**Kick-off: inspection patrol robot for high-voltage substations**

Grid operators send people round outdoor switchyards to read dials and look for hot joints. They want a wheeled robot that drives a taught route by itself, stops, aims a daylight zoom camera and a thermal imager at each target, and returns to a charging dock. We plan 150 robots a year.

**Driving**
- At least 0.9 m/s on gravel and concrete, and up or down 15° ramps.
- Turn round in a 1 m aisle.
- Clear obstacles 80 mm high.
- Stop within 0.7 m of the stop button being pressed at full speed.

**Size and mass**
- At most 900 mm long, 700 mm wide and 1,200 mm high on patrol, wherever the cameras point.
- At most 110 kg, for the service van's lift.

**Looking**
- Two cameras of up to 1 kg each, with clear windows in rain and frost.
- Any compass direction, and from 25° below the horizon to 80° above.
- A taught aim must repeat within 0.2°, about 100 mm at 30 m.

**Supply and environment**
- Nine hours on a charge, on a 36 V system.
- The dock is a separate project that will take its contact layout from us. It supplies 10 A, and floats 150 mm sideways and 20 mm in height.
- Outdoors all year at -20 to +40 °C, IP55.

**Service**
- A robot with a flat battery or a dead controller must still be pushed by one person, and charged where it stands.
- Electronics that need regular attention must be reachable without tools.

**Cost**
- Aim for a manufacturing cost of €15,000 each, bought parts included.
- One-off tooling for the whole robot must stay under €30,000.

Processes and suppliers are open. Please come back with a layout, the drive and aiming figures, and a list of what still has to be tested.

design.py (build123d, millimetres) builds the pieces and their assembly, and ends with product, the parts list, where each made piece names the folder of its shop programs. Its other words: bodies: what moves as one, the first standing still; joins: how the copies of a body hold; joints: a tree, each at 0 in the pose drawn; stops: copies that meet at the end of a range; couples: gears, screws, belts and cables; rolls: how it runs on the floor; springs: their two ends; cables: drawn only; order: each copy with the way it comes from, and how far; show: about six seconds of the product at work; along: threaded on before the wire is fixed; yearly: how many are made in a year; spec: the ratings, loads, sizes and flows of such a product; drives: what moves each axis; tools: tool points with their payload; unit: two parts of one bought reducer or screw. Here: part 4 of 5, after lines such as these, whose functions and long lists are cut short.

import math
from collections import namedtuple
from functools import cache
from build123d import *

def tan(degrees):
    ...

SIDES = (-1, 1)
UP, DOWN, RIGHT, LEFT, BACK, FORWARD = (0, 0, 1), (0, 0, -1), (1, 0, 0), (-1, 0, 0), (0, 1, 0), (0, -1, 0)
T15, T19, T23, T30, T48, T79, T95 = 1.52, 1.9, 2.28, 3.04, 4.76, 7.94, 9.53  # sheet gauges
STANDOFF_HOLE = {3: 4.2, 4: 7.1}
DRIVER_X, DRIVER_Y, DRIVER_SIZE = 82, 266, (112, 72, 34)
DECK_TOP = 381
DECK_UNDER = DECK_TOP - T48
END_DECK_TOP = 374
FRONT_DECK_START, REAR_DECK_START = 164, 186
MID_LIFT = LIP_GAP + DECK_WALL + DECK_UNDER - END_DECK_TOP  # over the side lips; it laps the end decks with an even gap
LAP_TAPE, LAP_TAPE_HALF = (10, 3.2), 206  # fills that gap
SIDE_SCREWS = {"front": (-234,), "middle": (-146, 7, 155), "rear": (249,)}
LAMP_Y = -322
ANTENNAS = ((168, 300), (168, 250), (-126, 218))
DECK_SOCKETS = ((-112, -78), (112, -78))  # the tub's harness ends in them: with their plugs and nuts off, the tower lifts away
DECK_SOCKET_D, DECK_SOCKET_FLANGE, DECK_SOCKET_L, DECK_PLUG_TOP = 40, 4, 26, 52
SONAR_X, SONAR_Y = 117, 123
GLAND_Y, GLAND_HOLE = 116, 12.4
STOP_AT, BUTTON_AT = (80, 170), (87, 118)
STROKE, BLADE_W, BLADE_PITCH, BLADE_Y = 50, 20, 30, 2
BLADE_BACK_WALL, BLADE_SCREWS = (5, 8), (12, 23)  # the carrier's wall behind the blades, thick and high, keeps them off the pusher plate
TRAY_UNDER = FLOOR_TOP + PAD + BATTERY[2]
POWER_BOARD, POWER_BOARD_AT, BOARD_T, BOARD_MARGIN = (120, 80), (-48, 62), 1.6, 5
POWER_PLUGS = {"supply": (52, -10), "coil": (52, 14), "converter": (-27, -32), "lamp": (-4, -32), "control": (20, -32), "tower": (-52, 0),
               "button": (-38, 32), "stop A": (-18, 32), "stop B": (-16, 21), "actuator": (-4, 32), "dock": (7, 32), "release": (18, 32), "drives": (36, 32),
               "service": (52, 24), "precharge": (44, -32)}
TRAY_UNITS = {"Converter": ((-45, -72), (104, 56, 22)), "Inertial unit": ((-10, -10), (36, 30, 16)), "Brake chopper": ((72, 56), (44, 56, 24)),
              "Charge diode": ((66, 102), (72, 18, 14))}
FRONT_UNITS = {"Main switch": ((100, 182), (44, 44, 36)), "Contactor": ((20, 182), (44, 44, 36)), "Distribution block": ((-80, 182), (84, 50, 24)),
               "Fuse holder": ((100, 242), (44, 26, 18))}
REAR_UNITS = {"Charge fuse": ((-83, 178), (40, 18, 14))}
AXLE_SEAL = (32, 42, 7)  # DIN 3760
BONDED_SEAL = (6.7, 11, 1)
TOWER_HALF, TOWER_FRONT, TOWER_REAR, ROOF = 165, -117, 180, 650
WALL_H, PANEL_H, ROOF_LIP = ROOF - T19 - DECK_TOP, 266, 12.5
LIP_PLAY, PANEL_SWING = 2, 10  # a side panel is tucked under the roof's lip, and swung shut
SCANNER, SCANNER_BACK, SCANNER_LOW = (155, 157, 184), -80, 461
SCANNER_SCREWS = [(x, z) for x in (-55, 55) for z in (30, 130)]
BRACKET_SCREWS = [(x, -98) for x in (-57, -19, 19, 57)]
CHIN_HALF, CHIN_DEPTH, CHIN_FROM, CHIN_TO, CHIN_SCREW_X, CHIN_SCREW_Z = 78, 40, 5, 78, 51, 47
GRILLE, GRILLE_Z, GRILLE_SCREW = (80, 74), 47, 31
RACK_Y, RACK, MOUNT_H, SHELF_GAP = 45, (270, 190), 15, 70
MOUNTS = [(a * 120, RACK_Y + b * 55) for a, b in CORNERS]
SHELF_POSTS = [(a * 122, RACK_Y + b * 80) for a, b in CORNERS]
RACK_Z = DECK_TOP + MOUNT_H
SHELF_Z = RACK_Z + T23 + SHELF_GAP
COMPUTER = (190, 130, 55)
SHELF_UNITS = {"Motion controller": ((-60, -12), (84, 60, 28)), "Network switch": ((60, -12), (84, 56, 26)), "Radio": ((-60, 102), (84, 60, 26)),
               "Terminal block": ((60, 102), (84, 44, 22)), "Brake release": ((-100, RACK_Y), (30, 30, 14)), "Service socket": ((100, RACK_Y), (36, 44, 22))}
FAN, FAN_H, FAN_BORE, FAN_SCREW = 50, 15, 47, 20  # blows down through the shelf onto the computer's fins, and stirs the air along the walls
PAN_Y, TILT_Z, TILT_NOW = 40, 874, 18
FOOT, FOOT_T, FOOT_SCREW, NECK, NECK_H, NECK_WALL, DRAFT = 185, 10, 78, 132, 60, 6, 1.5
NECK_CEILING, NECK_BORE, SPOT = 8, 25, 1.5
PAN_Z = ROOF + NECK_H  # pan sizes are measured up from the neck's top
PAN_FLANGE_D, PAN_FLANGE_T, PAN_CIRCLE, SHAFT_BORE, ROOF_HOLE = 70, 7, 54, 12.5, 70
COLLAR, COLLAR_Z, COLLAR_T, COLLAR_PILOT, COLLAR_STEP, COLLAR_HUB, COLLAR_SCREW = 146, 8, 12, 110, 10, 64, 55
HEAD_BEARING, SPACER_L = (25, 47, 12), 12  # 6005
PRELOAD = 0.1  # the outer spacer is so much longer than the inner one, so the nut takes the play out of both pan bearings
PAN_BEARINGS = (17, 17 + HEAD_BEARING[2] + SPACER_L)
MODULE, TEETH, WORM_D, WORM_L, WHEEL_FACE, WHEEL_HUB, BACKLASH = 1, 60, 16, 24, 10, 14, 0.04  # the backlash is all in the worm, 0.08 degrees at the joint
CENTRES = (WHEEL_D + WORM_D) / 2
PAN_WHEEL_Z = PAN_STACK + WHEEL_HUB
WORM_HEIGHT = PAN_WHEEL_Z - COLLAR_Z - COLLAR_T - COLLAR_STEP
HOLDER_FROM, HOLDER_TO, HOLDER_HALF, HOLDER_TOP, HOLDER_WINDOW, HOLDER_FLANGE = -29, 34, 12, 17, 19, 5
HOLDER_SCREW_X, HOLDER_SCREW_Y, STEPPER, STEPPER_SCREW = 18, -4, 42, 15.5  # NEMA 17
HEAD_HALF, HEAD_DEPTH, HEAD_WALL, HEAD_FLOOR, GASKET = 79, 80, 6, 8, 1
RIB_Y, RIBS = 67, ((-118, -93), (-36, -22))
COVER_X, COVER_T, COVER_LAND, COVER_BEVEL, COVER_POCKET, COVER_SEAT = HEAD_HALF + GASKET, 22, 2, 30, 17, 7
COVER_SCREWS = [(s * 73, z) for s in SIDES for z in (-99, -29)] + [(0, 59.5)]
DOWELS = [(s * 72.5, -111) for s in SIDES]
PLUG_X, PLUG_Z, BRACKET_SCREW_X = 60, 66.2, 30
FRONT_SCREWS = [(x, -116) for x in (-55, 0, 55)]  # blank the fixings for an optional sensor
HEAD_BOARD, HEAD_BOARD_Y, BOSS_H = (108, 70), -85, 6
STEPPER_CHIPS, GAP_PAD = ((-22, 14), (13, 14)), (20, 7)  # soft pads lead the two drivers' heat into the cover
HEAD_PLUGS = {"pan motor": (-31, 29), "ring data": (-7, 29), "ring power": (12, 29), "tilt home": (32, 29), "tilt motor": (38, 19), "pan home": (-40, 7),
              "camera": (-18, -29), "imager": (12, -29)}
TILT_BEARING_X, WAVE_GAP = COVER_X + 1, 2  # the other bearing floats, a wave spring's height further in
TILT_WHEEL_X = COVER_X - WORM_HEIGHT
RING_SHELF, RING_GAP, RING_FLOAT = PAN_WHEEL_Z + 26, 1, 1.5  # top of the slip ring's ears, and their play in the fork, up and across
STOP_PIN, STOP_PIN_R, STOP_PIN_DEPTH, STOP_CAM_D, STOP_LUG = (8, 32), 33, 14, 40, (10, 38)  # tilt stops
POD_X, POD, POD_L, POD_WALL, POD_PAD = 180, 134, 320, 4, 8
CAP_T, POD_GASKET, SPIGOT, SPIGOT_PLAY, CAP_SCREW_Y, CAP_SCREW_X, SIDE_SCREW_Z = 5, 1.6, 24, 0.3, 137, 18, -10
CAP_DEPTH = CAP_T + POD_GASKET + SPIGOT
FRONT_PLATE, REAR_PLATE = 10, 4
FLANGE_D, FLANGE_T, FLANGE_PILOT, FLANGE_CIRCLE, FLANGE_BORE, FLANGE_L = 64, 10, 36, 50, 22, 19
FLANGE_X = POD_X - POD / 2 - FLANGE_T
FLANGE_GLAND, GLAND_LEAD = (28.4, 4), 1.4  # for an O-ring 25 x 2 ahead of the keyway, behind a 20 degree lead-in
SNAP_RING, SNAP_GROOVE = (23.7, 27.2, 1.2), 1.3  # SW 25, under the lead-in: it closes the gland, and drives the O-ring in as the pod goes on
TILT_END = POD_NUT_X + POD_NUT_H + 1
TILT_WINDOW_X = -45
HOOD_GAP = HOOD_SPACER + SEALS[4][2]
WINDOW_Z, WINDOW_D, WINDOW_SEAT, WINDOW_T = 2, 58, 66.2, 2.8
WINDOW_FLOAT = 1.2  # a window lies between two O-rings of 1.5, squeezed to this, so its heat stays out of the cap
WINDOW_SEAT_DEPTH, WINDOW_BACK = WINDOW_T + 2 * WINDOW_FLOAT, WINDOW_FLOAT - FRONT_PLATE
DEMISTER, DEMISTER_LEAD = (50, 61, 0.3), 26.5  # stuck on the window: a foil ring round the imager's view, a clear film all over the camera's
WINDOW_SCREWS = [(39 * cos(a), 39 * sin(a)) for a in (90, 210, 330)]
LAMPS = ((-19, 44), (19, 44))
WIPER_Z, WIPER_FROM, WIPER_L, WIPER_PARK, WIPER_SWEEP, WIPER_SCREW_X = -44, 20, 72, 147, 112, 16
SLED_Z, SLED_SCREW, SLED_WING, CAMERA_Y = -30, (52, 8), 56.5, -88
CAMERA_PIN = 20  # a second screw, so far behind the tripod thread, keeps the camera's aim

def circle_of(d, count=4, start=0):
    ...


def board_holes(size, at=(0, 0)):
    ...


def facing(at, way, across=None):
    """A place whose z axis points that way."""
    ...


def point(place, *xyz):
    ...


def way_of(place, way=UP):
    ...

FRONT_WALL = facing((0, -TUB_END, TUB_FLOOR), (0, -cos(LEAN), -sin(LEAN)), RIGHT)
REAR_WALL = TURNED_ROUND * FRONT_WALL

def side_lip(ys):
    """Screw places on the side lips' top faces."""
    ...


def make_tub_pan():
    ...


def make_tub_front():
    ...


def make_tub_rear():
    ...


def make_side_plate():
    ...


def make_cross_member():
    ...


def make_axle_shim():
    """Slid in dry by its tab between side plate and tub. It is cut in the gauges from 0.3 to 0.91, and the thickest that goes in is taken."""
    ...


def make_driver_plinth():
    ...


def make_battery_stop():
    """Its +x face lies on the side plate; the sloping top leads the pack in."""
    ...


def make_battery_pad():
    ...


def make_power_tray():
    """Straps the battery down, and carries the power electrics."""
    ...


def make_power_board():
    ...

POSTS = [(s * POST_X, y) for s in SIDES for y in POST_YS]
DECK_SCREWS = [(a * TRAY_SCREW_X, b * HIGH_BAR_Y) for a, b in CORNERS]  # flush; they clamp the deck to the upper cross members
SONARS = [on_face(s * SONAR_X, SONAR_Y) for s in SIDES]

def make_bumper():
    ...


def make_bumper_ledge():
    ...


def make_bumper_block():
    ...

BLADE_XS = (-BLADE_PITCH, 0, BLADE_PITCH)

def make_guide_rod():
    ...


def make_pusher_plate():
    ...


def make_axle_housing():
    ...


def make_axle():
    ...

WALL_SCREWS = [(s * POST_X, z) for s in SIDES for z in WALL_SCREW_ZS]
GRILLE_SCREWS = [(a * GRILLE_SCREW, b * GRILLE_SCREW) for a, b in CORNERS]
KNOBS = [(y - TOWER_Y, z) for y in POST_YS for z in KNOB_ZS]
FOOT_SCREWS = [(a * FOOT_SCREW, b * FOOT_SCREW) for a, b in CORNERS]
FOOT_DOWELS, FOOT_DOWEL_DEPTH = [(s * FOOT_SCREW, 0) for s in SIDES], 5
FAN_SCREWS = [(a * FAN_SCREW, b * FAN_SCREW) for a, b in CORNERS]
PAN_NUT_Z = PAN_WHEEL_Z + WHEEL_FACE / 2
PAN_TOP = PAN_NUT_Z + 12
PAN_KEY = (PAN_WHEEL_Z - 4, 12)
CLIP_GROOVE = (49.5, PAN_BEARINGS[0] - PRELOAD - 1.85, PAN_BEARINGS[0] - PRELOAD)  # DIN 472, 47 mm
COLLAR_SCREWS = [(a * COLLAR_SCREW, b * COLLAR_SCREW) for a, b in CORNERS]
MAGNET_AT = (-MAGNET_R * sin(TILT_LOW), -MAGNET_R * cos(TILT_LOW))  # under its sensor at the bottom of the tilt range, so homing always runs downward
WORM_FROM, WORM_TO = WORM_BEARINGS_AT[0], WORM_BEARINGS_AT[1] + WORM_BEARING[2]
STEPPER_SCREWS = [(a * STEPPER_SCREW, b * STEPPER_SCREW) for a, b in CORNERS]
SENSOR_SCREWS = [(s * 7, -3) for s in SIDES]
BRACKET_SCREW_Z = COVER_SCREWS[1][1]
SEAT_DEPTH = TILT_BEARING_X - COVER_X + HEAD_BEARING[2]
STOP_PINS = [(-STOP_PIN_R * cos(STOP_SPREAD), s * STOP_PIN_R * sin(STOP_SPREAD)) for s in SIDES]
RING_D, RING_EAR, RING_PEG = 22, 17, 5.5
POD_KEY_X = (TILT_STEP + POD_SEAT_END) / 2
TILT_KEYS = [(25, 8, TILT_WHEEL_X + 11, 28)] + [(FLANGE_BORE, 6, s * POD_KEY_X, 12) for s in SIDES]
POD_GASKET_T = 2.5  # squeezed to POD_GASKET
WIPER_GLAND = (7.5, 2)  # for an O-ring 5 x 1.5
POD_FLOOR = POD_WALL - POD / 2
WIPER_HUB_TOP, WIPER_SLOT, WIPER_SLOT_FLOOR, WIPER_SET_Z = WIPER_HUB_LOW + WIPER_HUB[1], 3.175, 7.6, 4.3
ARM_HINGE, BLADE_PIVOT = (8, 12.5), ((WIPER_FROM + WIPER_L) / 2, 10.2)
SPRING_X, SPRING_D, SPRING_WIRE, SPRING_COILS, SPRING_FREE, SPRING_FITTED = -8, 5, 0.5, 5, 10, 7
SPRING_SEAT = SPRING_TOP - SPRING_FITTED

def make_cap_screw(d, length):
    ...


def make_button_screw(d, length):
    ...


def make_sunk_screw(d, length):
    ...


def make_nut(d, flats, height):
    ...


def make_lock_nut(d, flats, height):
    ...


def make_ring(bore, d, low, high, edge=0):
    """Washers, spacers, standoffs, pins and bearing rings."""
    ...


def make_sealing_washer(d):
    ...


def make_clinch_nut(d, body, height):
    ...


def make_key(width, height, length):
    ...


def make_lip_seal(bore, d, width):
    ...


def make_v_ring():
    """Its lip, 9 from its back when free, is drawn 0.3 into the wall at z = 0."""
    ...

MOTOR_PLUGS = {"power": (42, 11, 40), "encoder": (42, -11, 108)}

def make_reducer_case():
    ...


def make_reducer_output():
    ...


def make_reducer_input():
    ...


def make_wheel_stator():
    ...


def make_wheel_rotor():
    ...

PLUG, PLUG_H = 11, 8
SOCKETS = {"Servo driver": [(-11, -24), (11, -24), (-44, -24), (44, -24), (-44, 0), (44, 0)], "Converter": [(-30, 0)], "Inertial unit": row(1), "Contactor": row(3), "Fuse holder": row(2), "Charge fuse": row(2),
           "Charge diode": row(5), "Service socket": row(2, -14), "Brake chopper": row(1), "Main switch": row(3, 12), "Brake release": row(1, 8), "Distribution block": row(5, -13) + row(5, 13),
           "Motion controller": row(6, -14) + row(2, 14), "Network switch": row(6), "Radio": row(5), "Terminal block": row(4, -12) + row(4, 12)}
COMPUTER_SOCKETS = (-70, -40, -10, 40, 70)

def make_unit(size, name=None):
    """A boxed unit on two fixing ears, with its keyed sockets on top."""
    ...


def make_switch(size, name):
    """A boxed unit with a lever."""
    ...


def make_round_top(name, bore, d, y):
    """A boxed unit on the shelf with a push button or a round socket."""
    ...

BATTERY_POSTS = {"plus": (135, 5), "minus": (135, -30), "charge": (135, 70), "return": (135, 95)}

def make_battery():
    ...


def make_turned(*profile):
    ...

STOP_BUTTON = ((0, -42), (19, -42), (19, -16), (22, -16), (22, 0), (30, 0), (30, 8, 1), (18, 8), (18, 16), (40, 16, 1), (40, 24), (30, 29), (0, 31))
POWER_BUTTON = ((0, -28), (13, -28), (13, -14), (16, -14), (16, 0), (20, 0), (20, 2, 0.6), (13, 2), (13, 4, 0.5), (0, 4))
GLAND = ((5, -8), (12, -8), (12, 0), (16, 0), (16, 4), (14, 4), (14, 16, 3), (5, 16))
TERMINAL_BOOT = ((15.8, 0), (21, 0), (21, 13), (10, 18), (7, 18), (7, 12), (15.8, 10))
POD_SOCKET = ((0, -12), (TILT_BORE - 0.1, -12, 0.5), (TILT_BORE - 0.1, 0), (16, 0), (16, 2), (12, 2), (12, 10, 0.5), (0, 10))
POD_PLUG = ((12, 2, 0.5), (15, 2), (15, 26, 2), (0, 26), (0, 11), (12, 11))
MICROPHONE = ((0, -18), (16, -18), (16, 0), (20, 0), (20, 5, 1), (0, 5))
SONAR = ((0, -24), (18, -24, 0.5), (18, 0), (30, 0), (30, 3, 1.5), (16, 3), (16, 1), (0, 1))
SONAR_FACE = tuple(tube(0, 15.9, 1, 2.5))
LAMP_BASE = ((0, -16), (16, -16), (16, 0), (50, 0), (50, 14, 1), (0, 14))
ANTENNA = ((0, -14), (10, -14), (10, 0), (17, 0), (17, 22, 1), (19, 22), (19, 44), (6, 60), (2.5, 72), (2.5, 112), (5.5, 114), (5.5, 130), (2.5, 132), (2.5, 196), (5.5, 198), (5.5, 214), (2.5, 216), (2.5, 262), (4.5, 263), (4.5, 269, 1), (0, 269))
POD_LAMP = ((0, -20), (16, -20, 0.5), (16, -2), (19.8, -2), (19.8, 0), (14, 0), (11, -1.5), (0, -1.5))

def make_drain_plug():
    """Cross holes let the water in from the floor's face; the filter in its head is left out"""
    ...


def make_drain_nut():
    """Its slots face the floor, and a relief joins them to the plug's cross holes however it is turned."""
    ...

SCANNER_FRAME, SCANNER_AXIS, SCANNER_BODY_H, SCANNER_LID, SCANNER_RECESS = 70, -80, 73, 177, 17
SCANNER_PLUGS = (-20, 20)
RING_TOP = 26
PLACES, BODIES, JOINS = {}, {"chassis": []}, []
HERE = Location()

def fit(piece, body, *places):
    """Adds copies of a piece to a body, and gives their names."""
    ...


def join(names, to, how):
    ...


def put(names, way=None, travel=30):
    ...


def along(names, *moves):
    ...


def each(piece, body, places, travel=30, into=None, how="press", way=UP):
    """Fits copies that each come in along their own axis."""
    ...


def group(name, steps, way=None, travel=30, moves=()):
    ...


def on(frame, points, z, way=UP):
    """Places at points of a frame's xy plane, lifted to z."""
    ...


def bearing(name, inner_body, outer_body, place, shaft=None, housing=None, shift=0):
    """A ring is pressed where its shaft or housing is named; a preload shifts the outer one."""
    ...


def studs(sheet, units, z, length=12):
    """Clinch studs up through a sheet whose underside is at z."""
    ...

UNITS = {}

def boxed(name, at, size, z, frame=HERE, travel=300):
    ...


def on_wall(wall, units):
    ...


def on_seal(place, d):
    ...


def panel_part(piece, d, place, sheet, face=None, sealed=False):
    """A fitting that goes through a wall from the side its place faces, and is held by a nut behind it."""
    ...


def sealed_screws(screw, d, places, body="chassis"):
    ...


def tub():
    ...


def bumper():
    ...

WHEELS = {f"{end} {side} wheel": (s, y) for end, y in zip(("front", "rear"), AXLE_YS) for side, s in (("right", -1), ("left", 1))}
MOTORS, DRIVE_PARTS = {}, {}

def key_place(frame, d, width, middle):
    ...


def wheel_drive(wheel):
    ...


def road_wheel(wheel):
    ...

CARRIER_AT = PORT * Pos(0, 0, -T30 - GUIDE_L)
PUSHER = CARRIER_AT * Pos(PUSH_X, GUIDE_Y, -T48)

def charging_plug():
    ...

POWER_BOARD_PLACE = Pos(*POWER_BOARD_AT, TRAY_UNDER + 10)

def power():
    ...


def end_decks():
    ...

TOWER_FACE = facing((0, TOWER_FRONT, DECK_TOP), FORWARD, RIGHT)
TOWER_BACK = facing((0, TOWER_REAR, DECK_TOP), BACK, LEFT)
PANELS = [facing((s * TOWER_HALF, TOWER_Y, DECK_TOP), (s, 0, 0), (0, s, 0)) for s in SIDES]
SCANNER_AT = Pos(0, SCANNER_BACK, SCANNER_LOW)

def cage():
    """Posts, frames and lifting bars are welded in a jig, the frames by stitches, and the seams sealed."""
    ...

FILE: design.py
def tower():
    deck = fit("Middle deck", "chassis", HERE)
    sockets = on(HERE, DECK_SOCKETS, DECK_UNDER)
    steps = put(deck) + each("Deck socket", "chassis", sockets, way=DOWN) + each("Panel nut M40", "chassis", on(HERE, DECK_SOCKETS, DECK_TOP))
    steps += each("Deck plug", "chassis", sockets, 20) + group("cage", cage(), UP)
    laps = [Pos(0, end * (start + LAP_TAPE[0] / 2), 0) for end, start in zip(SIDES, (FRONT_DECK_START, REAR_DECK_START))]
    steps += each("Lap tape", "chassis", laps, 25, deck, "glue", DOWN)  # self-adhesive
    steps += each("Button screw M5x12", "chassis", on(HERE, POSTS, DECK_UNDER, DOWN), 15)
    cap = fit("Scanner cap", "chassis", SCANNER_AT * facing((22, SCANNER_RECESS - SCANNER[1], 18), FORWARD))  # over its service port
    eye = put(fit("Scanner bracket", "chassis", HERE)) + put(fit("Scanner", "chassis", SCANNER_AT) + fit("Scanner window", "chassis", SCANNER_AT) + cap, FORWARD)
    eye += each("Cap screw M6x14", "chassis", [SCANNER_AT * facing((x, T48, z), BACK) for x, z in SCANNER_SCREWS], 20)
    steps += group("scanner", eye, UP, 280) + each("Button screw M4x10", "chassis", on(HERE, BRACKET_SCREWS, DECK_UNDER, DOWN), 15)
    steps += each("Rubber mount", "chassis", on(HERE, MOUNTS, DECK_TOP), 280) + each("Button screw M4x10", "chassis", on(HERE, MOUNTS, DECK_UNDER, DOWN), 15)
    tray = fit("Computer tray", "chassis", Pos(0, 0, RACK_Z))
    rack = put(tray) + studs(tray, [((0, RACK_Y), COMPUTER)], RACK_Z) + boxed("Computer", (0, RACK_Y), COMPUTER, RACK_Z + T23)
    rack += each("Shelf spacer", "chassis", on(HERE, SHELF_POSTS, RACK_Z + T23)) + each("Button screw M4x10", "chassis", on(HERE, SHELF_POSTS, RACK_Z, DOWN), 15)
    steps += group("computer", rack, UP, 260) + each("Washer M4", "chassis", on(HERE, MOUNTS, RACK_Z + T23), 90) + each("Button screw M4x8", "chassis", on(HERE, MOUNTS, RACK_Z + T23 + 0.8), 90)
    shelf = fit("Shelf", "chassis", Pos(0, 0, SHELF_Z))
    upper = put(shelf) + studs(shelf, SHELF_UNITS.values(), SHELF_Z) + each("Clinch nut M3", "chassis", on(Pos(0, RACK_Y), FAN_SCREWS, SHELF_Z, DOWN), 6, shelf)
    for name, unit in SHELF_UNITS.items():
        upper += boxed(name, *unit, SHELF_Z + T23)
    fan = Pos(0, RACK_Y, SHELF_Z + T23)
    upper += each("Fan", "chassis", [fan]) + each("Cap screw M3x20", "chassis", on(fan, FAN_SCREWS, FAN_H))
    steps += group("shelf", upper, UP, 200) + each("Button screw M4x10", "chassis", on(HERE, SHELF_POSTS, SHELF_Z + T23), 50)
    chin_screws = [(s * CHIN_SCREW_X, CHIN_SCREW_Z) for s in SIDES]
    wall = fit("Tower front", "chassis", TOWER_FACE * Pos(0, 0, -T19))
    front = put(wall) + each("Standoff M4x40", "chassis", on(TOWER_FACE, chin_screws, -T19), 45, wall, way=DOWN)
    front += panel_part("Microphone", 16, TOWER_FACE * Pos(0, CHIN_SCREW_Z), T19) + each("Lower cover", "chassis", [TOWER_FACE], 50)
    front += each("Black screw M4x10", "chassis", on(TOWER_FACE, chin_screws, CHIN_DEPTH), 15)
    grille = TOWER_BACK * Pos(0, GRILLE_Z)
    rear = put(fit("Tower rear", "chassis", TOWER_BACK * Pos(0, 0, -T19))) + each("Speaker gasket", "chassis", on(grille, [(0, 0)], -T19, DOWN))
    rear += each("Loudspeaker", "chassis", on(grille, [(0, 0)], -T19 - GASKET, DOWN)) + each("Grille", "chassis", [grille])
    rear += each("Black screw M3x8", "chassis", on(grille, GRILLE_SCREWS, T15), 15)
    for piece, wall, frame in (("Front seal", TOWER_FACE, "Front frame-1"), ("Rear seal", TOWER_BACK, "Rear frame-1"), ("Side seal", PANELS[0], "Side frame-1"), ("Side seal", PANELS[1], "Side frame-2")):
        steps += each(piece, "chassis", [wall * Pos(0, 0, -T19)], 130, [frame], "glue")  # self-adhesive
    steps += group("tower front", front, FORWARD, 160) + group("tower rear", rear, BACK, 60)
    return steps + each("Button screw M4x12", "chassis", on(TOWER_FACE, WALL_SCREWS, 0) + on(TOWER_BACK, WALL_SCREWS, 0), 15)


PAN = Pos(0, PAN_Y, PAN_Z)
HEAD = Pos(0, PAN_Y, TILT_Z)
COVERS = {s: HEAD * facing((s * COVER_X, 0, 0), (s, 0, 0), (0, s, 0)) for s in SIDES}
CRADLE = HEAD * Rot(-TILT_NOW, 0, 0)
TILT_SHAFT = CRADLE * facing((0, 0, 0), RIGHT, DOWN)
SHAFT_ENDS = {s: CRADLE * facing((s * TILT_END, 0, 0), (s, 0, 0), DOWN) for s in SIDES}
WORM_UNITS = {"pan": PAN * Pos(0, -CENTRES, PAN_WHEEL_Z), "tilt": HEAD * facing((TILT_WHEEL_X, CENTRES, 0), LEFT, DOWN)}
WORM_AXIS = facing((0, 0, 0), RIGHT, BACK)
HEAD_BOARD_PLACE = COVERS[-1] * facing((0, HEAD_BOARD_Y, COVER_POCKET - BOSS_H), DOWN, LEFT)


def worm_unit(axis):
    unit, spin = WORM_UNITS[axis], axis + " worm"
    at = unit * WORM_AXIS
    holder, worm = fit("Worm holder", "head", unit), fit("Worm", spin, at)
    spindle = put(worm)
    for seat in (at * Pos(0, 0, WORM_FROM), at * facing((0, 0, WORM_TO), DOWN)):
        spindle += put(bearing("Worm bearing", spin, "head", seat, worm), way_of(seat, DOWN), 10)
    steps = put(holder) + group(spin, spindle, way_of(at), 70) + each("Worm shim", "head", [at * Pos(0, 0, WORM_TO)], 10)
    motor, piece = at * Pos(0, 0, HOLDER_TO), "Tilt motor" if axis == "tilt" else "Head motor"
    stator, rotor = fit(piece, "head", motor * Rot(0, 0, 270)), fit(piece + " rotor", spin, motor)
    MOTORS[axis] = motor * Rot(0, 0, 270)
    steps += put(stator + rotor, way_of(at), 30) + each("Cap screw M3x8", "head", on(motor, STEPPER_SCREWS, -HOLDER_FLANGE, DOWN), 70)
    steps += each("Home sensor", "head", [unit], 20) + each("Button screw M3x8", "head", on(unit, SENSOR_SCREWS, HOLDER_TOP + 4), 12)
    DRIVE_PARTS[axis] = (stator + rotor, worm)
    return steps


def worm_wheel(body, at, way):
    wheel = fit("Worm wheel", body, at)
    return put(wheel, way, 110) + each("Magnet", body, on(at, [MAGNET_AT], WHEEL_FACE / 2 - 3), 10, wheel, "glue")


def holder_screws(axis):
    seats = on(WORM_UNITS[axis], [(s * HOLDER_SCREW_X, HOLDER_SCREW_Y) for s in SIDES], -WORM_HEIGHT - 15.5, DOWN)
    return each("Sealing ring M5", "head", seats, 15) + each("Cap screw M5x25", "head", [at * Pos(0, 0, 1) for at in seats], 35)


def side_cover_parts(piece, s):
    cover = fit(piece, "head", COVERS[s])
    return put(cover) + each("Tilt seal", "head", [COVERS[s] * Pos(0, 0, COVER_T - 8)], 25, cover, way=DOWN)


def tilt_bearing(s, depth, housing=None):
    """Its outer end lies so deep in the cover on that side."""
    return bearing("Head bearing", "cradle", "head", COVERS[s] * Pos(0, 0, depth - HEAD_BEARING[2]), ["Tilt shaft-1"], housing)


def head():
    collar, shaft = fit("Collar", "head", PAN), fit("Pan shaft", "chassis", PAN)
    steps = put(collar) + put(bearing("Head bearing", "chassis", "head", PAN * Pos(0, 0, PAN_BEARINGS[1]), housing=collar), DOWN, 50)
    between = PAN * Pos(0, 0, PAN_BEARINGS[1] - SPACER_L)
    steps += each("Outer spacer", "head", [between * Pos(0, 0, -PRELOAD)], 40, way=DOWN) + each("Inner spacer", "chassis", [between], 40, way=DOWN)
    steps += put(bearing("Head bearing", "chassis", "head", PAN * Pos(0, 0, PAN_BEARINGS[0]), housing=collar, shift=-PRELOAD), DOWN, 30)
    steps += each("Circlip", "head", [PAN * Pos(0, 0, CLIP_GROOVE[2] - 1.75)], 20, collar, "snap", DOWN)
    steps += each("Pan seal", "head", on(PAN, [(0, 0)], COLLAR_Z + 7, DOWN), 15, collar) + put(shaft, DOWN, 90)
    steps += each("Key 8x7x12", "chassis", [key_place(PAN, 25, 8, PAN_KEY[0])], 30, way=RIGHT) + worm_wheel("chassis", PAN * Pos(0, 0, PAN_WHEEL_Z), UP)
    steps += each("Pan nut", "chassis", [PAN * Pos(0, 0, PAN_NUT_Z)], 20)
    ring = PAN * Pos(0, 0, RING_SHELF)
    steps += put(fit("Slip ring", "head", ring) + join(fit("Slip ring rotor", "chassis", ring), shaft, "press"), UP, 15)
    steps += each("Cap screw M3x6", "head", on(ring, [(s * RING_EAR, 0) for s in SIDES], 0), 35)
    body = fit("Head body", "head", HEAD)
    steps += put(body, UP, 80) + each("Cap screw M5x14", "head", on(PAN, COLLAR_SCREWS, COLLAR_Z + 5.5, DOWN), 25)  # with non-setting flange sealant
    steps += each("Grease plug", "head", on(HEAD, [(s * PLUG_X, 0) for s in SIDES], PLUG_Z), 15)
    steps += each("Sunk screw M3x8", "head", [HEAD * facing((x, -HEAD_DEPTH, z), FORWARD) for x, z in FRONT_SCREWS], 15)
    steps += group("pan drive", worm_unit("pan"), moves=[(0, -5.7, 0), (130, 0, 0)]) + holder_screws("pan")
    bracket = fit("Ring bracket", "head", HEAD)
    fixes = [HEAD * facing((s * BRACKET_SCREW_X, -HEAD_DEPTH, BRACKET_SCREW_Z), FORWARD) for s in SIDES]
    bench = put(bracket) + each("Clinch nut M3", "head", [at * facing((0, 0, RIB_Y - HEAD_DEPTH - T19), DOWN) for at in fixes], 6, bracket)
    steps += group("ring bracket", bench, moves=[(0, RING_FLOAT - 0.1, 0), (0, 0, RING_TOP), (-130, 0, 0)]) + each("Sunk screw M3x18", "head", fixes, 25)
    steps += each("Dowel", "head", [at for s in SIDES for at in on(COVERS[s], DOWELS, -GASKET - 7)], 15, body)
    steps += each("Cover gasket", "head", [COVERS[s] * Pos(0, 0, -GASKET) for s in SIDES], 15)
    tilt_shaft = fit("Tilt shaft", "cradle", TILT_SHAFT)
    spindle = put(tilt_shaft) + each("Key 8x7x28", "cradle", [key_place(TILT_SHAFT, *TILT_KEYS[0][:3])], 10, way=RIGHT)
    spindle += worm_wheel("cradle", TILT_SHAFT * Pos(0, 0, TILT_WHEEL_X) * Rot(180, 0, 0), RIGHT)
    spindle += each("Stop cam", "cradle", [TILT_SHAFT * Pos(0, 0, TILT_WHEEL_X + WHEEL_HUB)], 75)
    spindle += each("Inner spacer", "cradle", [TILT_SHAFT * Pos(0, 0, TILT_WHEEL_X + WHEEL_HUB + SPACER_L)], 60)
    spindle += put(tilt_bearing(-1, SEAT_DEPTH - WAVE_GAP), LEFT, 45)
    spindle += each("Pod socket", "cradle", list(SHAFT_ENDS.values()), 20, tilt_shaft, "glue")  # potted; its tail gets its board plug once it is through the window
    driven = side_cover_parts("Drive cover", 1) + put(tilt_bearing(1, SEAT_DEPTH, ["Drive cover-1"]), LEFT, 20)
    driven += each("Stop pin", "head", on(COVERS[1], STOP_PINS, STOP_PIN_DEPTH, DOWN), 20, ["Drive cover-1"])
    driven += group("tilt shaft", spindle, LEFT, 80) + group("tilt drive", worm_unit("tilt"), BACK, 60) + holder_screws("tilt")
    wired = side_cover_parts("Board cover", -1) + each("Wave spring", "head", [COVERS[-1] * Pos(0, 0, SEAT_DEPTH - WAVE_GAP)], 20, way=DOWN)
    wired += each("Gap pad", "head", on(HEAD_BOARD_PLACE, STEPPER_CHIPS, -GAP_PAD[1]), 20, ["Board cover-1"], "glue") + each("Head board", "head", [HEAD_BOARD_PLACE])  # self-adhesive pads
    wired += each("Button screw M3x6", "head", on(HEAD_BOARD_PLACE, board_holes(HEAD_BOARD), BOARD_T), 20)
    steps += group("drive cover", driven, RIGHT, 225) + group("board cover", wired, LEFT, 60)
    return steps + each("Cover screw", "head", [at for s in SIDES for at in on(COVERS[s], COVER_SCREWS, COVER_SEAT)], 35)


PODS = {s: CRADLE * Pos(s * POD_X, 0, 0) for s in SIDES}
POD_FACES = {s: PODS[s] * facing((0, -POD_L / 2, 0), FORWARD, RIGHT) for s in SIDES}
WIPER = POD_FACES[-1] * Pos(0, WIPER_Z)
WIPER_ARM = WIPER * Rot(0, 0, WIPER_PARK)
WIPER_PIVOTS = [WIPER_ARM * facing((x, 0, z), FORWARD) for x, z in (ARM_HINGE, BLADE_PIVOT)]


def wiper():
    out, back = way_of(WIPER), way_of(WIPER, DOWN)
    hub, blade = fit("Wiper hub", "wiper", WIPER_ARM), fit("Wiper blade", "wiper blade", WIPER_ARM)
    arm = put(fit("Wiper arm", "wiper arm", WIPER_ARM)) + put(blade + fit("Wiper rubber", "wiper blade", WIPER_ARM), back, 10)
    arm += each("Blade pin", "wiper blade", [WIPER_PIVOTS[1] * Pos(0, 0, -3)], 10, blade)
    bench = put(hub) + each("Wiper spring", "wiper", [WIPER_ARM * Pos(SPRING_X, 0, SPRING_SEAT)], 15) + group("wiper arm", arm, out, 15)
    bench += each("Arm pin", "wiper", [WIPER_PIVOTS[0] * Pos(0, 0, -6)], 15, hub)
    return group("wiper", bench, out, 15) + each("Set screw M3x4", "wiper", [WIPER_ARM * facing((0, -2 - 4, WIPER_SET_Z), FORWARD)], 10)


def pod_front(s, kind):
    at, face = PODS[s], POD_FACES[s]
    window, back = face * Pos(0, WINDOW_Z), way_of(face, DOWN)
    cap = fit(f"{kind} cap", "cradle", face)
    steps = put(cap)
    if s > 0:
        steps += each("Lens bezel", "cradle", [window], 15, cap)
    steps += each("Window O-ring", "cradle", [window * Pos(0, 0, WINDOW_BACK + WINDOW_T + WINDOW_FLOAT / 2)], 35, way=DOWN) + each(f"{kind} window", "cradle", [window], 35, way=DOWN)
    steps += each(f"{kind} demister", "cradle", on(window, [(0, 0)], WINDOW_BACK, DOWN), 35, [f"{kind} window-1"], "glue")  # self-adhesive
    steps += each("Window O-ring", "cradle", [window * Pos(0, 0, WINDOW_BACK - WINDOW_FLOAT / 2)], 35, way=DOWN)
    steps += each("Window ring", "cradle", [window * Pos(0, 0, -FRONT_PLATE - T19)], way=DOWN) + each("Button screw M3x6", "cradle", on(window, WINDOW_SCREWS, -FRONT_PLATE - T19, DOWN), 30)
    if s < 0:
        motor = WIPER * Pos(0, 0, -FRONT_PLATE)
        steps += each("Pod lamp", "cradle", on(face, LAMPS, 0), 25) + each("Wiper O-ring", "cradle", [motor * Pos(0, 0, WIPER_GLAND[1] / 2)], 30, way=DOWN)
        steps += put(fit("Wiper servo", "cradle", motor) + fit("Wiper servo shaft", "wiper", motor * Rot(0, 0, WIPER_PARK)), back, 45)
        steps += each("Cap screw M3x6", "cradle", on(motor, [(k * WIPER_SCREW_X, 0) for k in SIDES], -2.5, DOWN), 30)
        steps += wiper()
    sled = fit("Camera sled", "cradle", at)
    bench = put(sled) + each("Clinch nut M4", "cradle", [at * Pos(0, 0, POD_FLOOR + T19)] * (s < 0), 8, sled)
    bench += each("Zoom camera" if s < 0 else "Thermal imager", "cradle", [at * Pos(0, CAMERA_Y, SLED_Z)], 70) + each("Camera screw", "cradle", on(at, [(0, CAMERA_Y)], SLED_Z - T19, DOWN), 15)
    bench += each("Button screw M3x6", "cradle", on(at, [(0, CAMERA_Y + CAMERA_PIN)], SLED_Z - T19, DOWN), 15)
    steps += group(f"{kind} sled", bench, back, 40)
    return steps + each("Cap screw M4x10", "cradle", on(face, [(k * SLED_SCREW[0], SLED_SCREW[1]) for k in SIDES], -CAP_DEPTH - T19, DOWN), 20)


def pod(s, kind):
    """It goes on with its tail open, is drawn tight and plugged in, and is closed last."""
    at, flange = PODS[s], CRADLE * facing((s * FLANGE_X, 0, 0), (s, 0, 0), DOWN)
    ends, tail = [k * CAP_SCREW_Y for k in SIDES], at * facing((0, POD_L / 2, 0), BACK, LEFT)

    def gasket(cap):
        return each("Pod gasket", "cradle", [cap * Pos(0, 0, -CAP_T - (POD_GASKET + POD_GASKET_T) / 2)], 10)

    def cap_screws(y):
        return sealed_screws("Button screw M4x12", 4, on(at, [(k * CAP_SCREW_X, y) for k in SIDES], -POD / 2, DOWN), "cradle")

    shell = fit(f"{kind} shell", "cradle", at)
    bench = put(shell) + each("Pod flange", "cradle", [flange], 15, shell, "glue", DOWN)  # screwed, and bedded in sealant
    bench += each("Cap screw M5x12", "cradle", on(flange, circle_of(FLANGE_CIRCLE, start=45), 5.2, DOWN), 20)
    bench += gasket(POD_FACES[s]) + group(f"{kind} front", pod_front(s, kind), way_of(POD_FACES[s]), 180) + cap_screws(ends[0])
    bench += sealed_screws("Button screw M4x10", 4, on(at, [(0, 0)] * (s < 0), -POD / 2, DOWN), "cradle")
    steps = each("Snap ring", "cradle", [flange * Pos(0, 0, GLAND_LEAD - SNAP_GROOVE)], 40, ["Tilt shaft-1"], "snap")
    steps += each("Flange O-ring", "cradle", [flange * Pos(0, 0, (GLAND_LEAD + FLANGE_GLAND[1]) / 2 - 0.2)], 40)
    steps += each("Key 6x6x12", "cradle", [key_place(TILT_SHAFT, FLANGE_BORE, 6, s * POD_KEY_X)], 10, way=RIGHT) + group(f"{kind} pod", bench, (s, 0, 0), 40)
    steps += each("Pod nut", "cradle", [flange * Pos(0, 0, FLANGE_L)], POD) + each("Pod plug", "cradle", [SHAFT_ENDS[s]], POD)  # the nut, at 20 N m, clamps the flange to the shaft's shoulder
    steps += each("Blanking plug", "cradle", [at * facing((s * POD / 2, 0, 0), (s, 0, 0))], 15, shell)
    steps += gasket(tail) + each("Rear cap", "cradle", [tail], 35) + cap_screws(ends[1])
    tops, flanks = on(at, [(0, y) for y in ends], POD / 2), [at * facing((s * POD / 2, y, SIDE_SCREW_Z), (s, 0, 0)) for y in ends]
    steps += each("Sealing washer M4", "cradle", tops + flanks, 10) + each("Hood spacer", "cradle", [on_seal(p, 4) for p in tops + flanks], 10) + each(f"{kind} hood", "cradle", [at], 110)
    for screw, places in (("Button screw M4x16", tops), ("Button screw M4x20", flanks)):
        steps += each(screw, "cradle", [p * Pos(0, 0, HOOD_GAP + T19) for p in places], 25)
    return steps


def top():
    stiffener = fit("Roof stiffener", "chassis", Pos(0, 0, ROOF - T19 - T95))
    bench = put(stiffener) + each("Dowel", "chassis", on(Pos(0, PAN_Y, ROOF - T19), FOOT_DOWELS, -FOOT_DOWEL_DEPTH), 15, stiffener)
    bench += each("Roof", "chassis", [Pos(0, 0, ROOF - T19)], 30, stiffener, "glue")  # screwed, and bedded in sealant round the holes
    bench += each("Neck", "chassis", [Pos(0, PAN_Y, ROOF)], 30, ["Roof-1"], "glue")  # screwed, and bedded in sealant
    join([f"Post-{k + 1}" for k in range(len(POSTS))], stiffener, "glue")  # screwed, and bedded in sealant
    join(["Side seal-1", "Side seal-2"], ["Roof-1"], "glue")  # stuck by their rims
    bench += each("Button screw M8x20", "chassis", on(Pos(0, PAN_Y, ROOF), FOOT_SCREWS, FOOT_T - SPOT), 70)
    bench += group("head", head(), UP, 20) + each("Cap screw M6x14", "chassis", on(PAN, circle_of(PAN_CIRCLE, start=45), -NECK_CEILING, DOWN), 85)  # with non-setting flange sealant
    steps = group("roof", bench, UP, 30) + each("Button screw M5x20", "chassis", on(HERE, POSTS, ROOF), 25) + pod(-1, "Camera") + pod(1, "Imager")
    for s, at in zip(SIDES, PANELS):
        swing = {"at": point(at, 0, PANEL_H, -T19), "axis": (0, -s, 0), "angle": PANEL_SWING}
        steps.append({**along(fit("Side panel", "chassis", at * Pos(0, 0, -T19)), (s * 2, 0, -12), (s * 40, 0, 0))[0], "turn": swing})
    return steps + each("Knob", "chassis", [at for panel in PANELS for at in on(panel, KNOBS, 0)], 20)

ORDER = tub() + bumper() + on_wall(FRONT_WALL, FRONT_UNITS) + [step for wheel in WHEELS for step in wheel_drive(wheel)] + power() + charging_plug() + on_wall(REAR_WALL, REAR_UNITS)
ORDER += [step for wheel in WHEELS for step in road_wheel(wheel)] + end_decks() + group("tower", tower(), UP, 320) + each("Deck screw", "chassis", on(HERE, DECK_SCREWS, DECK_TOP), 280)
ORDER += each("Button screw M4x20", "chassis", [at * Pos(0, 0, MID_LIFT + T48) for at in side_lip(SIDE_SCREWS["middle"])], 20) + top()


# ================================================================ wiring
RED, BLACK, GREY, DATA = "red rubber", "black rubber", "grey rubber", "blue rubber"
LANE, CRAWL, LOFT = 345, 335, 535  # heights of the cable runs: under the cross members, and over the shelf
CABLES = []  # tied to the cross members, trays and posts; ties, plugs and lugs aren't drawn


def cable(d, finish, *stretches):
    """Each stretch is a body and the corners of the cable's way on it; between two stretches the cable hangs free."""
    way = []
    for body, *corners in stretches:
        corners = [Vector(p) for p in corners]
        runs = [(b - a).normalized() for a, b in zip(corners, corners[1:])]
        marks = [(corners[0], runs[0])]
        for corner, before, after in zip(corners[1:], runs, runs[1:]):
            lead = 3.3 * d * tan(before.get_angle(after) / 2)
            marks += [(corner - before * lead, before), (corner + after * lead, after)]
        way += [[body, tuple(p), tuple(run)] for p, run in marks + [(corners[-1], runs[-1])]]
    CABLES.append({"d": d, "finish": finish, "through": way})


def socket(name, k, copy=0, rise=0):
    place, size = UNITS[name][copy]
    return point(place, *SOCKETS[name][k], size[2] + PLUG_H + rise)


def lifted(p, z):
    return (p[0], p[1], z)


def rising(p, z):
    return [p, lifted(p, z)]


def over(start, z, end, *via):
    """Straight up or down from start to a height, along it, and on to the end."""
    return [start, lifted(start, z), *[lifted(p, z) for p in via], lifted(end, z), end]


def lead_out(name, k, rise=26):
    return [socket(name, k), socket(name, k, rise=rise)]


def from_wall(name, k, z, end, *via, rise=26):
    """Out of a unit on an end wall, aslant to a height, along it, and down to the end."""
    return [*lead_out(name, k, rise), *[lifted(p, z) for p in (*via, end)], end]


def wire(d, finish, *corners):
    cable(d, finish, ("chassis", *corners))


def battery_post(name):
    return (*BATTERY_POSTS[name], TRAY_UNDER + 10)


def power_plug(name):
    return point(POWER_BOARD_PLACE, *POWER_PLUGS[name], BOARD_T)


def driver(wheel, x, y):
    """The socket of a wheel's driver that lies so far outboard of its middle, in its inner or outer row."""
    side, end = WHEELS[wheel][0], math.copysign(1, WHEELS[wheel][1])
    return socket("Servo driver", SOCKETS["Servo driver"].index((side * end * x, y)), list(WHEELS).index(wheel))


def to_shelf(d, finish, low, side, k, height, end):
    """From the tub to the kth place in a deck socket, and on from its plug to a socket on the shelf."""
    riser = Vector(DECK_SOCKETS[side > 0]) + Vector(circle_of(22, 6)[k]) + Vector(0, 0, DECK_UNDER)
    wire(d, finish, *low, (riser.X, riser.Y, low[-1][2]), riser - Vector(0, 0, DECK_SOCKET_FLANGE))
    wire(d, finish, *over(tuple(riser + Vector(0, 0, DECK_PLUG_TOP)), height, end))


def wire_drives():
    front_right, front_left, rear_right, rear_left = WHEELS
    block = "Distribution block"
    wire(7, RED, *from_wall("Fuse holder", 1, LANE, battery_post("plus"), (124, -222), (124, -138), (72, -105), (72, -40)))  # in a protective sleeve
    wire(7, RED, *lead_out("Fuse holder", 0, 44), *lead_out("Main switch", 2)[::-1])
    wire(7, RED, *lead_out("Main switch", 0), *lead_out("Contactor", 2)[::-1])
    wire(7, RED, *lead_out("Contactor", 0), *lead_out(block, 9, 38)[::-1])
    wire(7, RED, *lead_out("Main switch", 1, 40), *lead_out(block, 8, 52)[::-1])
    wire(7, BLACK, *from_wall(block, 7, CRAWL + 3, battery_post("minus"), (36, -226), (36, -130), rise=64))
    for k, wheel, z in ((5, front_right, 200), (6, front_left, 215)):
        wire(6, BLACK, socket(block, k), *over(socket(block, k, rise=26), z, driver(wheel, -44, -24)))
    wire(6, BLACK, *from_wall(block, 0, CRAWL - 20, driver(rear_right, 44, -24), (-142, -245), (-142, 130)))
    wire(6, BLACK, *from_wall(block, 1, LANE + 7, driver(rear_left, 44, -24), (-36, -235), (-36, -135), (24, -50), (24, 118), (126, 135)))
    wire(5, BLACK, *from_wall(block, 2, LANE + 7, socket("Brake chopper", 0), (-24, -238), (-24, -138), (36, -53), (36, 25)))
    wire(5, BLACK, *from_wall(block, 3, LANE - 1, power_plug("supply"), (-13, -241), (-13, -141), (12, -60)))
    wire(3, RED, *from_wall(block, 4, CRAWL + 3, power_plug("precharge"), (-4, -244), (-4, -144), (2, -60)))
    for wheel in WHEELS:
        for name, d in (("power", 6), ("encoder", 5)):
            x, y, z = MOTOR_PLUGS[name]
            knee = point(MOTORS[wheel], x + 20, y, z)
            wire(d, BLACK if name == "power" else GREY, point(MOTORS[wheel], x, y, z), knee, lifted(knee, driver(wheel, 11, -24)[2]))
    to_shelf(4, GREY, rising(driver(front_right, 44, -24), LANE), -1, 3, LOFT + 48, socket("Motion controller", 0))
    wire(5, GREY, *over(driver(front_right, -44, 0), 176, driver(front_left, -44, 0)))
    wire(5, GREY, *over(driver(front_left, 44, 0), 320, driver(rear_left, 44, 0), (160, -230), (160, 230)))
    wire(5, GREY, *over(driver(rear_left, -44, 0), 176, driver(rear_right, -44, 0)))
    wire(5, GREY, *over(power_plug("drives"), LANE + 7, driver(rear_right, 44, 0), (-12, 250)))


def wire_tub():
    wire(5, BLACK, *over(power_plug("converter"), LANE + 2, socket("Converter", 0)))
    wire(3, GREY, *from_wall("Contactor", 1, CRAWL - 9, power_plug("coil"), (22, -225), (22, 50)))
    wire(4, GREY, *over(point(on_seal(Pos(0, LAMP_Y, END_DECK_TOP), 16), 0, 0, LAMP_BASE[0][1]), CRAWL - 6, power_plug("lamp"), (0, -228), (-42, -200)))
    channels = [(STOP_AT[0] + x, STOP_AT[1]) for x in (-6, 2)]
    for name, at, depth, d, x in (("stop A", channels[0], STOP_BUTTON[0][1], 3.5, -131), ("stop B", channels[1], STOP_BUTTON[0][1], 4.5, -140), ("button", BUTTON_AT, POWER_BUTTON[0][1], 4, -150)):
        knee = point(REAR_WALL, *at, depth - 22)
        wire(d, GREY, point(REAR_WALL, *at, depth), *over(knee, CRAWL, power_plug(name), (x, 240), (x, x + 280)))
    wire(4, RED, *from_wall("Charge fuse", 1, CRAWL, socket("Charge diode", 0), (40, 232), (40, 135), rise=50))
    wire(4, RED, *over(socket("Charge diode", 2), CRAWL, battery_post("charge"), (66, 70)))
    wire(4, BLACK, *over(socket("Charge diode", 4), CRAWL, battery_post("return")))
    knee = point(PUSHER, 0, 0, -103)
    wire(3, GREY, point(PUSHER, 0, 0, -85), *over(knee, CRAWL, power_plug("actuator")))
    fuse = lead_out("Charge fuse", 0)[::-1]
    for x, finish, d, ends, via in zip(BLADE_XS, (RED, BLACK, GREY), (4, 4, 3), ([lifted((124, 284), fuse[0][2]), *fuse], [socket("Charge diode", 1)], [power_plug("dock")]),
                                       ([], [(46, 232), (46, 135)], [(0, 230), (0, 140)])):
        lug, clip = CARRIER_AT * Pos(x, BLADE_Y + T30 + 2, BLADE_SCREWS[0]), CARRIER_AT * Pos(x, 72, BLADE_SCREWS[0] + STROKE / 2)
        cable(d, finish, ("plug", point(lug, 0, 0, 0), point(lug, 0, 6, 0)), ("chassis", *over(point(clip, 0, 0, 0), CRAWL + x / 6 + 5, ends[0], *via), *ends[1:]))


def wire_tower():
    to_shelf(6, BLACK, rising(power_plug("tower"), 352), -1, 2, LOFT + 40, socket("Terminal block", 4))
    to_shelf(5, GREY, rising(power_plug("control"), 355), -1, 1, LOFT - 6, socket("Motion controller", 1))
    to_shelf(3, GREY, rising(socket("Inertial unit", 0), 362), -1, 0, LOFT - 12, socket("Motion controller", 2))
    to_shelf(3, GREY, [*rising(power_plug("release"), 362), (60, -88, 362)], 1, 4, LOFT + 32, socket("Brake release", 0))
    to_shelf(3, BLACK, rising(power_plug("service"), 362), 1, 3, LOFT + 44, socket("Service socket", 0))
    to_shelf(6, BLACK, rising(socket("Charge diode", 3), 352), 1, 2, LOFT + 36, socket("Service socket", 1))
    for s, sonar, k, plug in zip(SIDES, SONARS, (4, 5), (3, 4)):
        gland, knee = (point(FRONT_WALL, s * SONAR_X, GLAND_Y, z) for z in (8, -38))
        to_shelf(4, GREY, [point(on_seal(FRONT_WALL * sonar, 18), 0, 0, SONAR[0][1]), gland, knee, (s * 150, -295, CRAWL), (s * 150, -135, CRAWL)], s, k, LOFT + 7 + 3 * s, socket("Motion controller", plug))
    for k, (x, y) in enumerate(ANTENNAS):
        side, z = int(math.copysign(1, x)), LANE + 4 - 5 * k
        low = [point(on_seal(Pos(x, y, END_DECK_TOP), 10), 0, 0, ANTENNA[0][1]), (x, y, z), (side * 166, 170, z), (side * 166, -60 - 12 * k, z)]
        to_shelf(3, BLACK, low, side, (1, 0, 5)[k], LOFT + 16 + 4 * k, socket("Radio", (2, 1, 0)[k]))
    wire(3.5, BLACK, *over(socket("Terminal block", 5), LOFT - 8, socket("Radio", 4), (20, 135)))
    wire(3.5, BLACK, *over(socket("Terminal block", 0), LOFT - 14, socket("Motion controller", 6)))
    wire(3.5, BLACK, *over(socket("Terminal block", 3), LOFT - 14, socket("Network switch", 5)))
    wire(4, DATA, *over(socket("Network switch", 0), LOFT - 6, socket("Radio", 3)))
    fan = (FAN / 2, RACK_Y, SHELF_Z + T23 + FAN_H / 2)
    wire(2.5, BLACK, *over(socket("Terminal block", 7), LOFT - 8, (fan[0] + 30, *fan[1:])), fan)
    sockets = [(x, RACK_Y - COMPUTER[1] / 2 - PLUG_H, RACK_Z + T23 + 28) for x in COMPUTER_SOCKETS]
    for d, finish, start, height, end in ((4, DATA, socket("Motion controller", 7), LOFT + 12, sockets[0]), (4, DATA, socket("Network switch", 1), LOFT - 10, sockets[3]),
                                          (5, BLACK, socket("Terminal block", 6), LOFT + 2, sockets[4])):
        knee = (end[0], -58, end[2])
        wire(d, finish, *over(start, height, knee), end)
    for d, finish, start, x in ((5, BLACK, socket("Terminal block", 1), SCANNER_PLUGS[0]), (4, DATA, socket("Network switch", 2), SCANNER_PLUGS[1])):
        end = point(SCANNER_AT, x, 12, 80)
        wire(d, finish, start, lifted(start, end[2]), (x, -42, end[2]), end)
    microphone, speaker = point(TOWER_FACE, 0, CHIN_SCREW_Z, MICROPHONE[0][1]), point(TOWER_BACK, 0, GRILLE_Z, -T19 - GASKET - 26)
    wire(3, GREY, sockets[2], (sockets[2][0], -45, sockets[2][2]), (0, -68, microphone[2]), microphone)
    wire(3, GREY, sockets[1], (sockets[1][0], -42, sockets[1][2]), (-112, -42, speaker[2]), (-112, 128, speaker[2]), (0, 128, speaker[2]), speaker)
    for k, (d, finish, start) in enumerate(((4, BLACK, socket("Terminal block", 2)), (3, GREY, socket("Motion controller", 5)), (3.5, DATA, socket("Network switch", 3)), (3.5, DATA, socket("Network switch", 4)))):
        wire(d, finish, *over(start, LOFT + 50 + 6 * k, point(PAN, *circle_of(6, start=45)[(0, 2, 3, 1)[k]], PAN_TOP - 8)))


def head_plug(name, rise=0):
    return point(HEAD_BOARD_PLACE, *HEAD_PLUGS[name], BOARD_T + rise)


def bight(name, y, z, start=-20):
    """A spare loop ahead of a plug, so that it is plugged in with the board cover 60 off the head."""
    return [point(HEAD, start, y, z), point(HEAD, -60, y, z), head_plug(name, 24), head_plug(name)]


def wire_head():
    for name, s in (("ring data", -1), ("ring power", 1)):
        top = point(PAN, 0, 4 * s, RING_SHELF + RING_TOP)
        cable(3.5, DATA if s < 0 else BLACK, ("head", top, lifted(top, TILT_Z - 31), *bight(name, 54 * s, -31)))
    plug = point(MOTORS["pan"], -26, 0, 32)
    cable(4, BLACK, ("head", plug, lifted(plug, plug[2] + 16), (20, plug[1], plug[2] + 16), *bight("pan motor", -30, 0)))
    cable(4, BLACK, ("head", *[point(MOTORS["tilt"], x, 0, 32) for x in (-26, -44)], *bight("tilt motor", 28, -4)))
    cable(2.5, GREY, ("head", *[point(WORM_UNITS["pan"], x, -2, HOLDER_TOP + 2) for x in (-11, -38)], *bight("pan home", -52, -120, -38)))
    cable(2.5, GREY, ("head", *[point(WORM_UNITS["tilt"], 0, 6, z) for z in (HOLDER_TOP + 4, 36)], *bight("tilt home", 36, 30)))
    for s, name in zip(SIDES, ("camera", "imager")):
        x = TILT_WINDOW_X + s * 4
        cable(5, BLACK, ("head", head_plug(name), head_plug(name, 22)), ("cradle", point(CRADLE, x, 0, -20), point(CRADLE, x, 0, 0), point(SHAFT_ENDS[s], 0, 0, POD_SOCKET[0][1])))
    (left, high), (right, _) = LAMPS
    lamp, foil = -POD_LAMP[0][1] - POD_L / 2, DEMISTER[2] - WINDOW_BACK - POD_L / 2

    def in_pod(s, *corners):
        return [point(PODS[s], *p) for p in corners]

    back = POD_X - TILT_END - POD_PLUG[2][1]  # of a pod's plug
    for s, d, *corners in (
            (-1, 4, (back, 0, 0), (0, 0, 0), (0, CAMERA_Y + 60, 0)),
            (-1, 2.5, (back, 2, -4), (16, 2, -4), (16, 2, WIPER_Z), (36, 2, WIPER_Z), (36, -40, WIPER_Z), (0, -60, WIPER_Z), (0, FRONT_PLATE + 19 - POD_L / 2, WIPER_Z)),
            (-1, 2.5, (back, 2, 4), (16, 2, 4), (left, 2, high), (left, lamp, high)),
            (1, 4, (-back, 0, 0), (0, 0, 0), (0, CAMERA_Y + 45, 0)),
            (1, 2.5, (-back, 2, -4), (-16, 2, -4), (-16, 2, -24), (-36, 2, -24), (-31.5, -60, WINDOW_Z), (-31.5, lamp + 25, WINDOW_Z), (-DEMISTER_LEAD, lamp + 5, WINDOW_Z), (-DEMISTER_LEAD, foil, WINDOW_Z))):
        cable(d, BLACK, ("cradle", *in_pod(s, *corners)))
    for core, finish in ((1, RED), (-1, BLACK)):
        cable(1.5, finish, ("cradle", *in_pod(-1, (left, lamp, high + core - 4), (left, lamp + 12, high + core - 4), (right, lamp + 12, high + core - 4), (right, lamp, high + core - 4))))
        cable(1.5, finish, ("cradle", *in_pod(-1, (right + 4, lamp, high + core), (right + 4, lamp + 15 + core, high + core), (DEMISTER_LEAD, lamp + 15 + core, WINDOW_Z - core), (DEMISTER_LEAD, foil, WINDOW_Z - core))))


wire_drives()
wire_tub()
wire_tower()
wire_head()

if __name__ == "__main__":
    assembly = Compound(children=[
        *[at * make_tub_pan() for at in PLACES["Tub pan"]],  # Tub pan
        *[at * make_tub_front() for at in PLACES["Tub front"]],  # Tub front
        *[at * make_tub_rear() for at in PLACES["Tub rear"]],  # Tub rear
        *[at * make_clinch_nut(4, 7.9, 2) for at in PLACES["Clinch nut M4"]],  # Clinch nut M4
        *[at * make_ring(0, 4, 0, 12) for at in PLACES["Stud M4x12"]],  # Stud M4x12
        *[at * make_ring(0, 4, 0, 20) for at in PLACES["Stud M4x20"]],  # Stud M4x20
        *[at * make_drain_plug() for at in PLACES["Drain plug"]],  # Drain plug
        *[at * make_drain_nut() for at in PLACES["Drain nut"]],  # Drain nut
        *[at * make_turned(*GLAND) for at in PLACES["Cable gland"]],  # Cable gland
        *[at * make_nut(12, 15, 4) for at in PLACES["Panel nut M12"]],  # Panel nut M12
        *[at * make_side_plate() for at in PLACES["Side plate"]],  # Side plate
        *[at * make_cross_member() for at in PLACES["Cross member"]],  # Cross member
        *[at * make_sunk_screw(6, 20) for at in PLACES["Sunk screw M6x20"]],  # Sunk screw M6x20
        *[at * make_battery_stop() for at in PLACES["Battery stop"]],  # Battery stop
        *[at * make_sunk_screw(5, 16) for at in PLACES["Sunk screw M5x16"]],  # Sunk screw M5x16
        *[at * make_axle_shim() for at in PLACES["Axle shim"]],  # Axle shim
        *[at * make_bumper_ledge() for at in PLACES["Bumper ledge"]],  # Bumper ledge
        *[at * make_button_screw(4, 10) for at in PLACES["Button screw M4x10"]],  # Button screw M4x10
        *[at * make_bumper() for at in PLACES["Bumper"]],  # Bumper
        *[at * make_bumper_block() for at in PLACES["Bumper block"]],  # Bumper block
        *[at * make_ring(4, 5, -6, 0) for at in PLACES["Insert M4"]],  # Insert M4
        *[at * make_sealing_washer(18) for at in PLACES["Sealing washer M18"]],  # Sealing washer M18
        *[at * make_turned(*SONAR) for at in PLACES["Ultrasonic sensor"]],  # Ultrasonic sensor
        *[at * make_turned(*SONAR_FACE) for at in PLACES["Ultrasonic transducer"]],  # Ultrasonic transducer
        *[at * make_nut(18, 24, 4) for at in PLACES["Panel nut M18"]],  # Panel nut M18
        *[at * make_button_screw(4, 8) for at in PLACES["Button screw M4x8"]],  # Button screw M4x8
        *[at * make_sealing_washer(3) for at in PLACES["Sealing washer M3"]],  # Sealing washer M3
        *[at * make_button_screw(3, 8) for at in PLACES["Button screw M3x8"]],  # Button screw M3x8
        *[at * make_axle_housing() for at in PLACES["Axle housing"]],  # Axle housing
        *[at * make_axle() for at in PLACES["Axle"]],  # Axle
        *[at * make_ring(25, 33.6, 0, 15) for at in PLACES["Axle bearing inner ring"]],  # Axle bearing inner ring
        *[at * make_ring(34.2, 52, 0, 15, 0.3) for at in PLACES["Axle bearing outer ring"]],  # Axle bearing outer ring
        *[at * make_key(6, 6, 20) for at in PLACES["Key 6x6x20"]],  # Key 6x6x20
        *[at * make_key(6, 6, 25) for at in PLACES["Key 6x6x25"]],  # Key 6x6x25
        *[at * make_lip_seal(*AXLE_SEAL) for at in PLACES["Axle seal"]],  # Axle seal
        *[at * make_reducer_case() for at in PLACES["Reducer case"]],  # Reducer case
        *[at * make_reducer_input() for at in PLACES["Reducer input"]],  # Reducer input
        *[at * make_reducer_output() for at in PLACES["Reducer output"]],  # Reducer output
        *[at * make_cap_screw(5, 25) for at in PLACES["Cap screw M5x25"]],  # Cap screw M5x25
        *[at * make_wheel_stator() for at in PLACES["Wheel motor"]],  # Wheel motor
        *[at * make_wheel_rotor() for at in PLACES["Wheel motor rotor"]],  # Wheel motor rotor
        *[at * make_cap_screw(5, 16) for at in PLACES["Cap screw M5x16"]],  # Cap screw M5x16
        *[at * make_v_ring() for at in PLACES["V-ring"]],  # V-ring
        *[at * make_ring(*BONDED_SEAL[:2], 0, BONDED_SEAL[2]) for at in PLACES["Bonded seal M6"]],  # Bonded seal M6
        *[at * make_cap_screw(6, 25) for at in PLACES["Cap screw M6x25"]],  # Cap screw M6x25
        *[at * make_driver_plinth() for at in PLACES["Driver plinth"]],  # Driver plinth
        *[at * make_unit(DRIVER_SIZE, "Servo driver") for at in PLACES["Servo driver"]],  # Servo driver
        *[at * make_lock_nut(4, 7, 5) for at in PLACES["Lock nut M4"]],  # Lock nut M4
        *[at * make_battery_pad() for at in PLACES["Battery pad"]],  # Battery pad
        *[at * make_battery() for at in PLACES["Battery"]],  # Battery
        *[at * make_turned(*TERMINAL_BOOT) for at in PLACES["Terminal boot"]],  # Terminal boot
        *[at * make_power_tray() for at in PLACES["Power tray"]],  # Power tray
        *[at * make_ring(3, STANDOFF_HOLE[3], 0, 10) for at in PLACES["Standoff M3x10"]],  # Standoff M3x10
        *[at * make_unit(TRAY_UNITS["Converter"][1], "Converter") for at in PLACES["Converter"]],  # Converter
        *[at * make_unit(TRAY_UNITS["Inertial unit"][1], "Inertial unit") for at in PLACES["Inertial unit"]],  # Inertial unit
        *[at * make_unit(FRONT_UNITS["Contactor"][1], "Contactor") for at in PLACES["Contactor"]],  # Contactor
        *[at * make_unit(FRONT_UNITS["Fuse holder"][1], "Fuse holder") for at in PLACES["Fuse holder"]],  # Fuse holder
        *[at * make_unit(FRONT_UNITS["Distribution block"][1], "Distribution block") for at in PLACES["Distribution block"]],  # Distribution block
        *[at * make_unit(REAR_UNITS["Charge fuse"][1], "Charge fuse") for at in PLACES["Charge fuse"]],  # Charge fuse
        *[at * make_unit(TRAY_UNITS["Charge diode"][1], "Charge diode") for at in PLACES["Charge diode"]],  # Charge diode
        *[at * make_unit(TRAY_UNITS["Brake chopper"][1], "Brake chopper") for at in PLACES["Brake chopper"]],  # Brake chopper
        *[at * make_switch(FRONT_UNITS["Main switch"][1], "Main switch") for at in PLACES["Main switch"]],  # Main switch
        *[at * make_round_top("Brake release", 0, 14, -6) for at in PLACES["Brake release"]],  # Brake release
        *[at * make_round_top("Service socket", 18, 24, 7) for at in PLACES["Service socket"]],  # Service socket
        *[at * make_power_board() for at in PLACES["Power board"]],  # Power board
        *[at * make_cap_screw(5, 12) for at in PLACES["Cap screw M5x12"]],  # Cap screw M5x12
        *[at * make_pusher_plate() for at in PLACES["Pusher plate"]],  # Pusher plate
        *[at * make_guide_rod() for at in PLACES["Guide rod"]],  # Guide rod
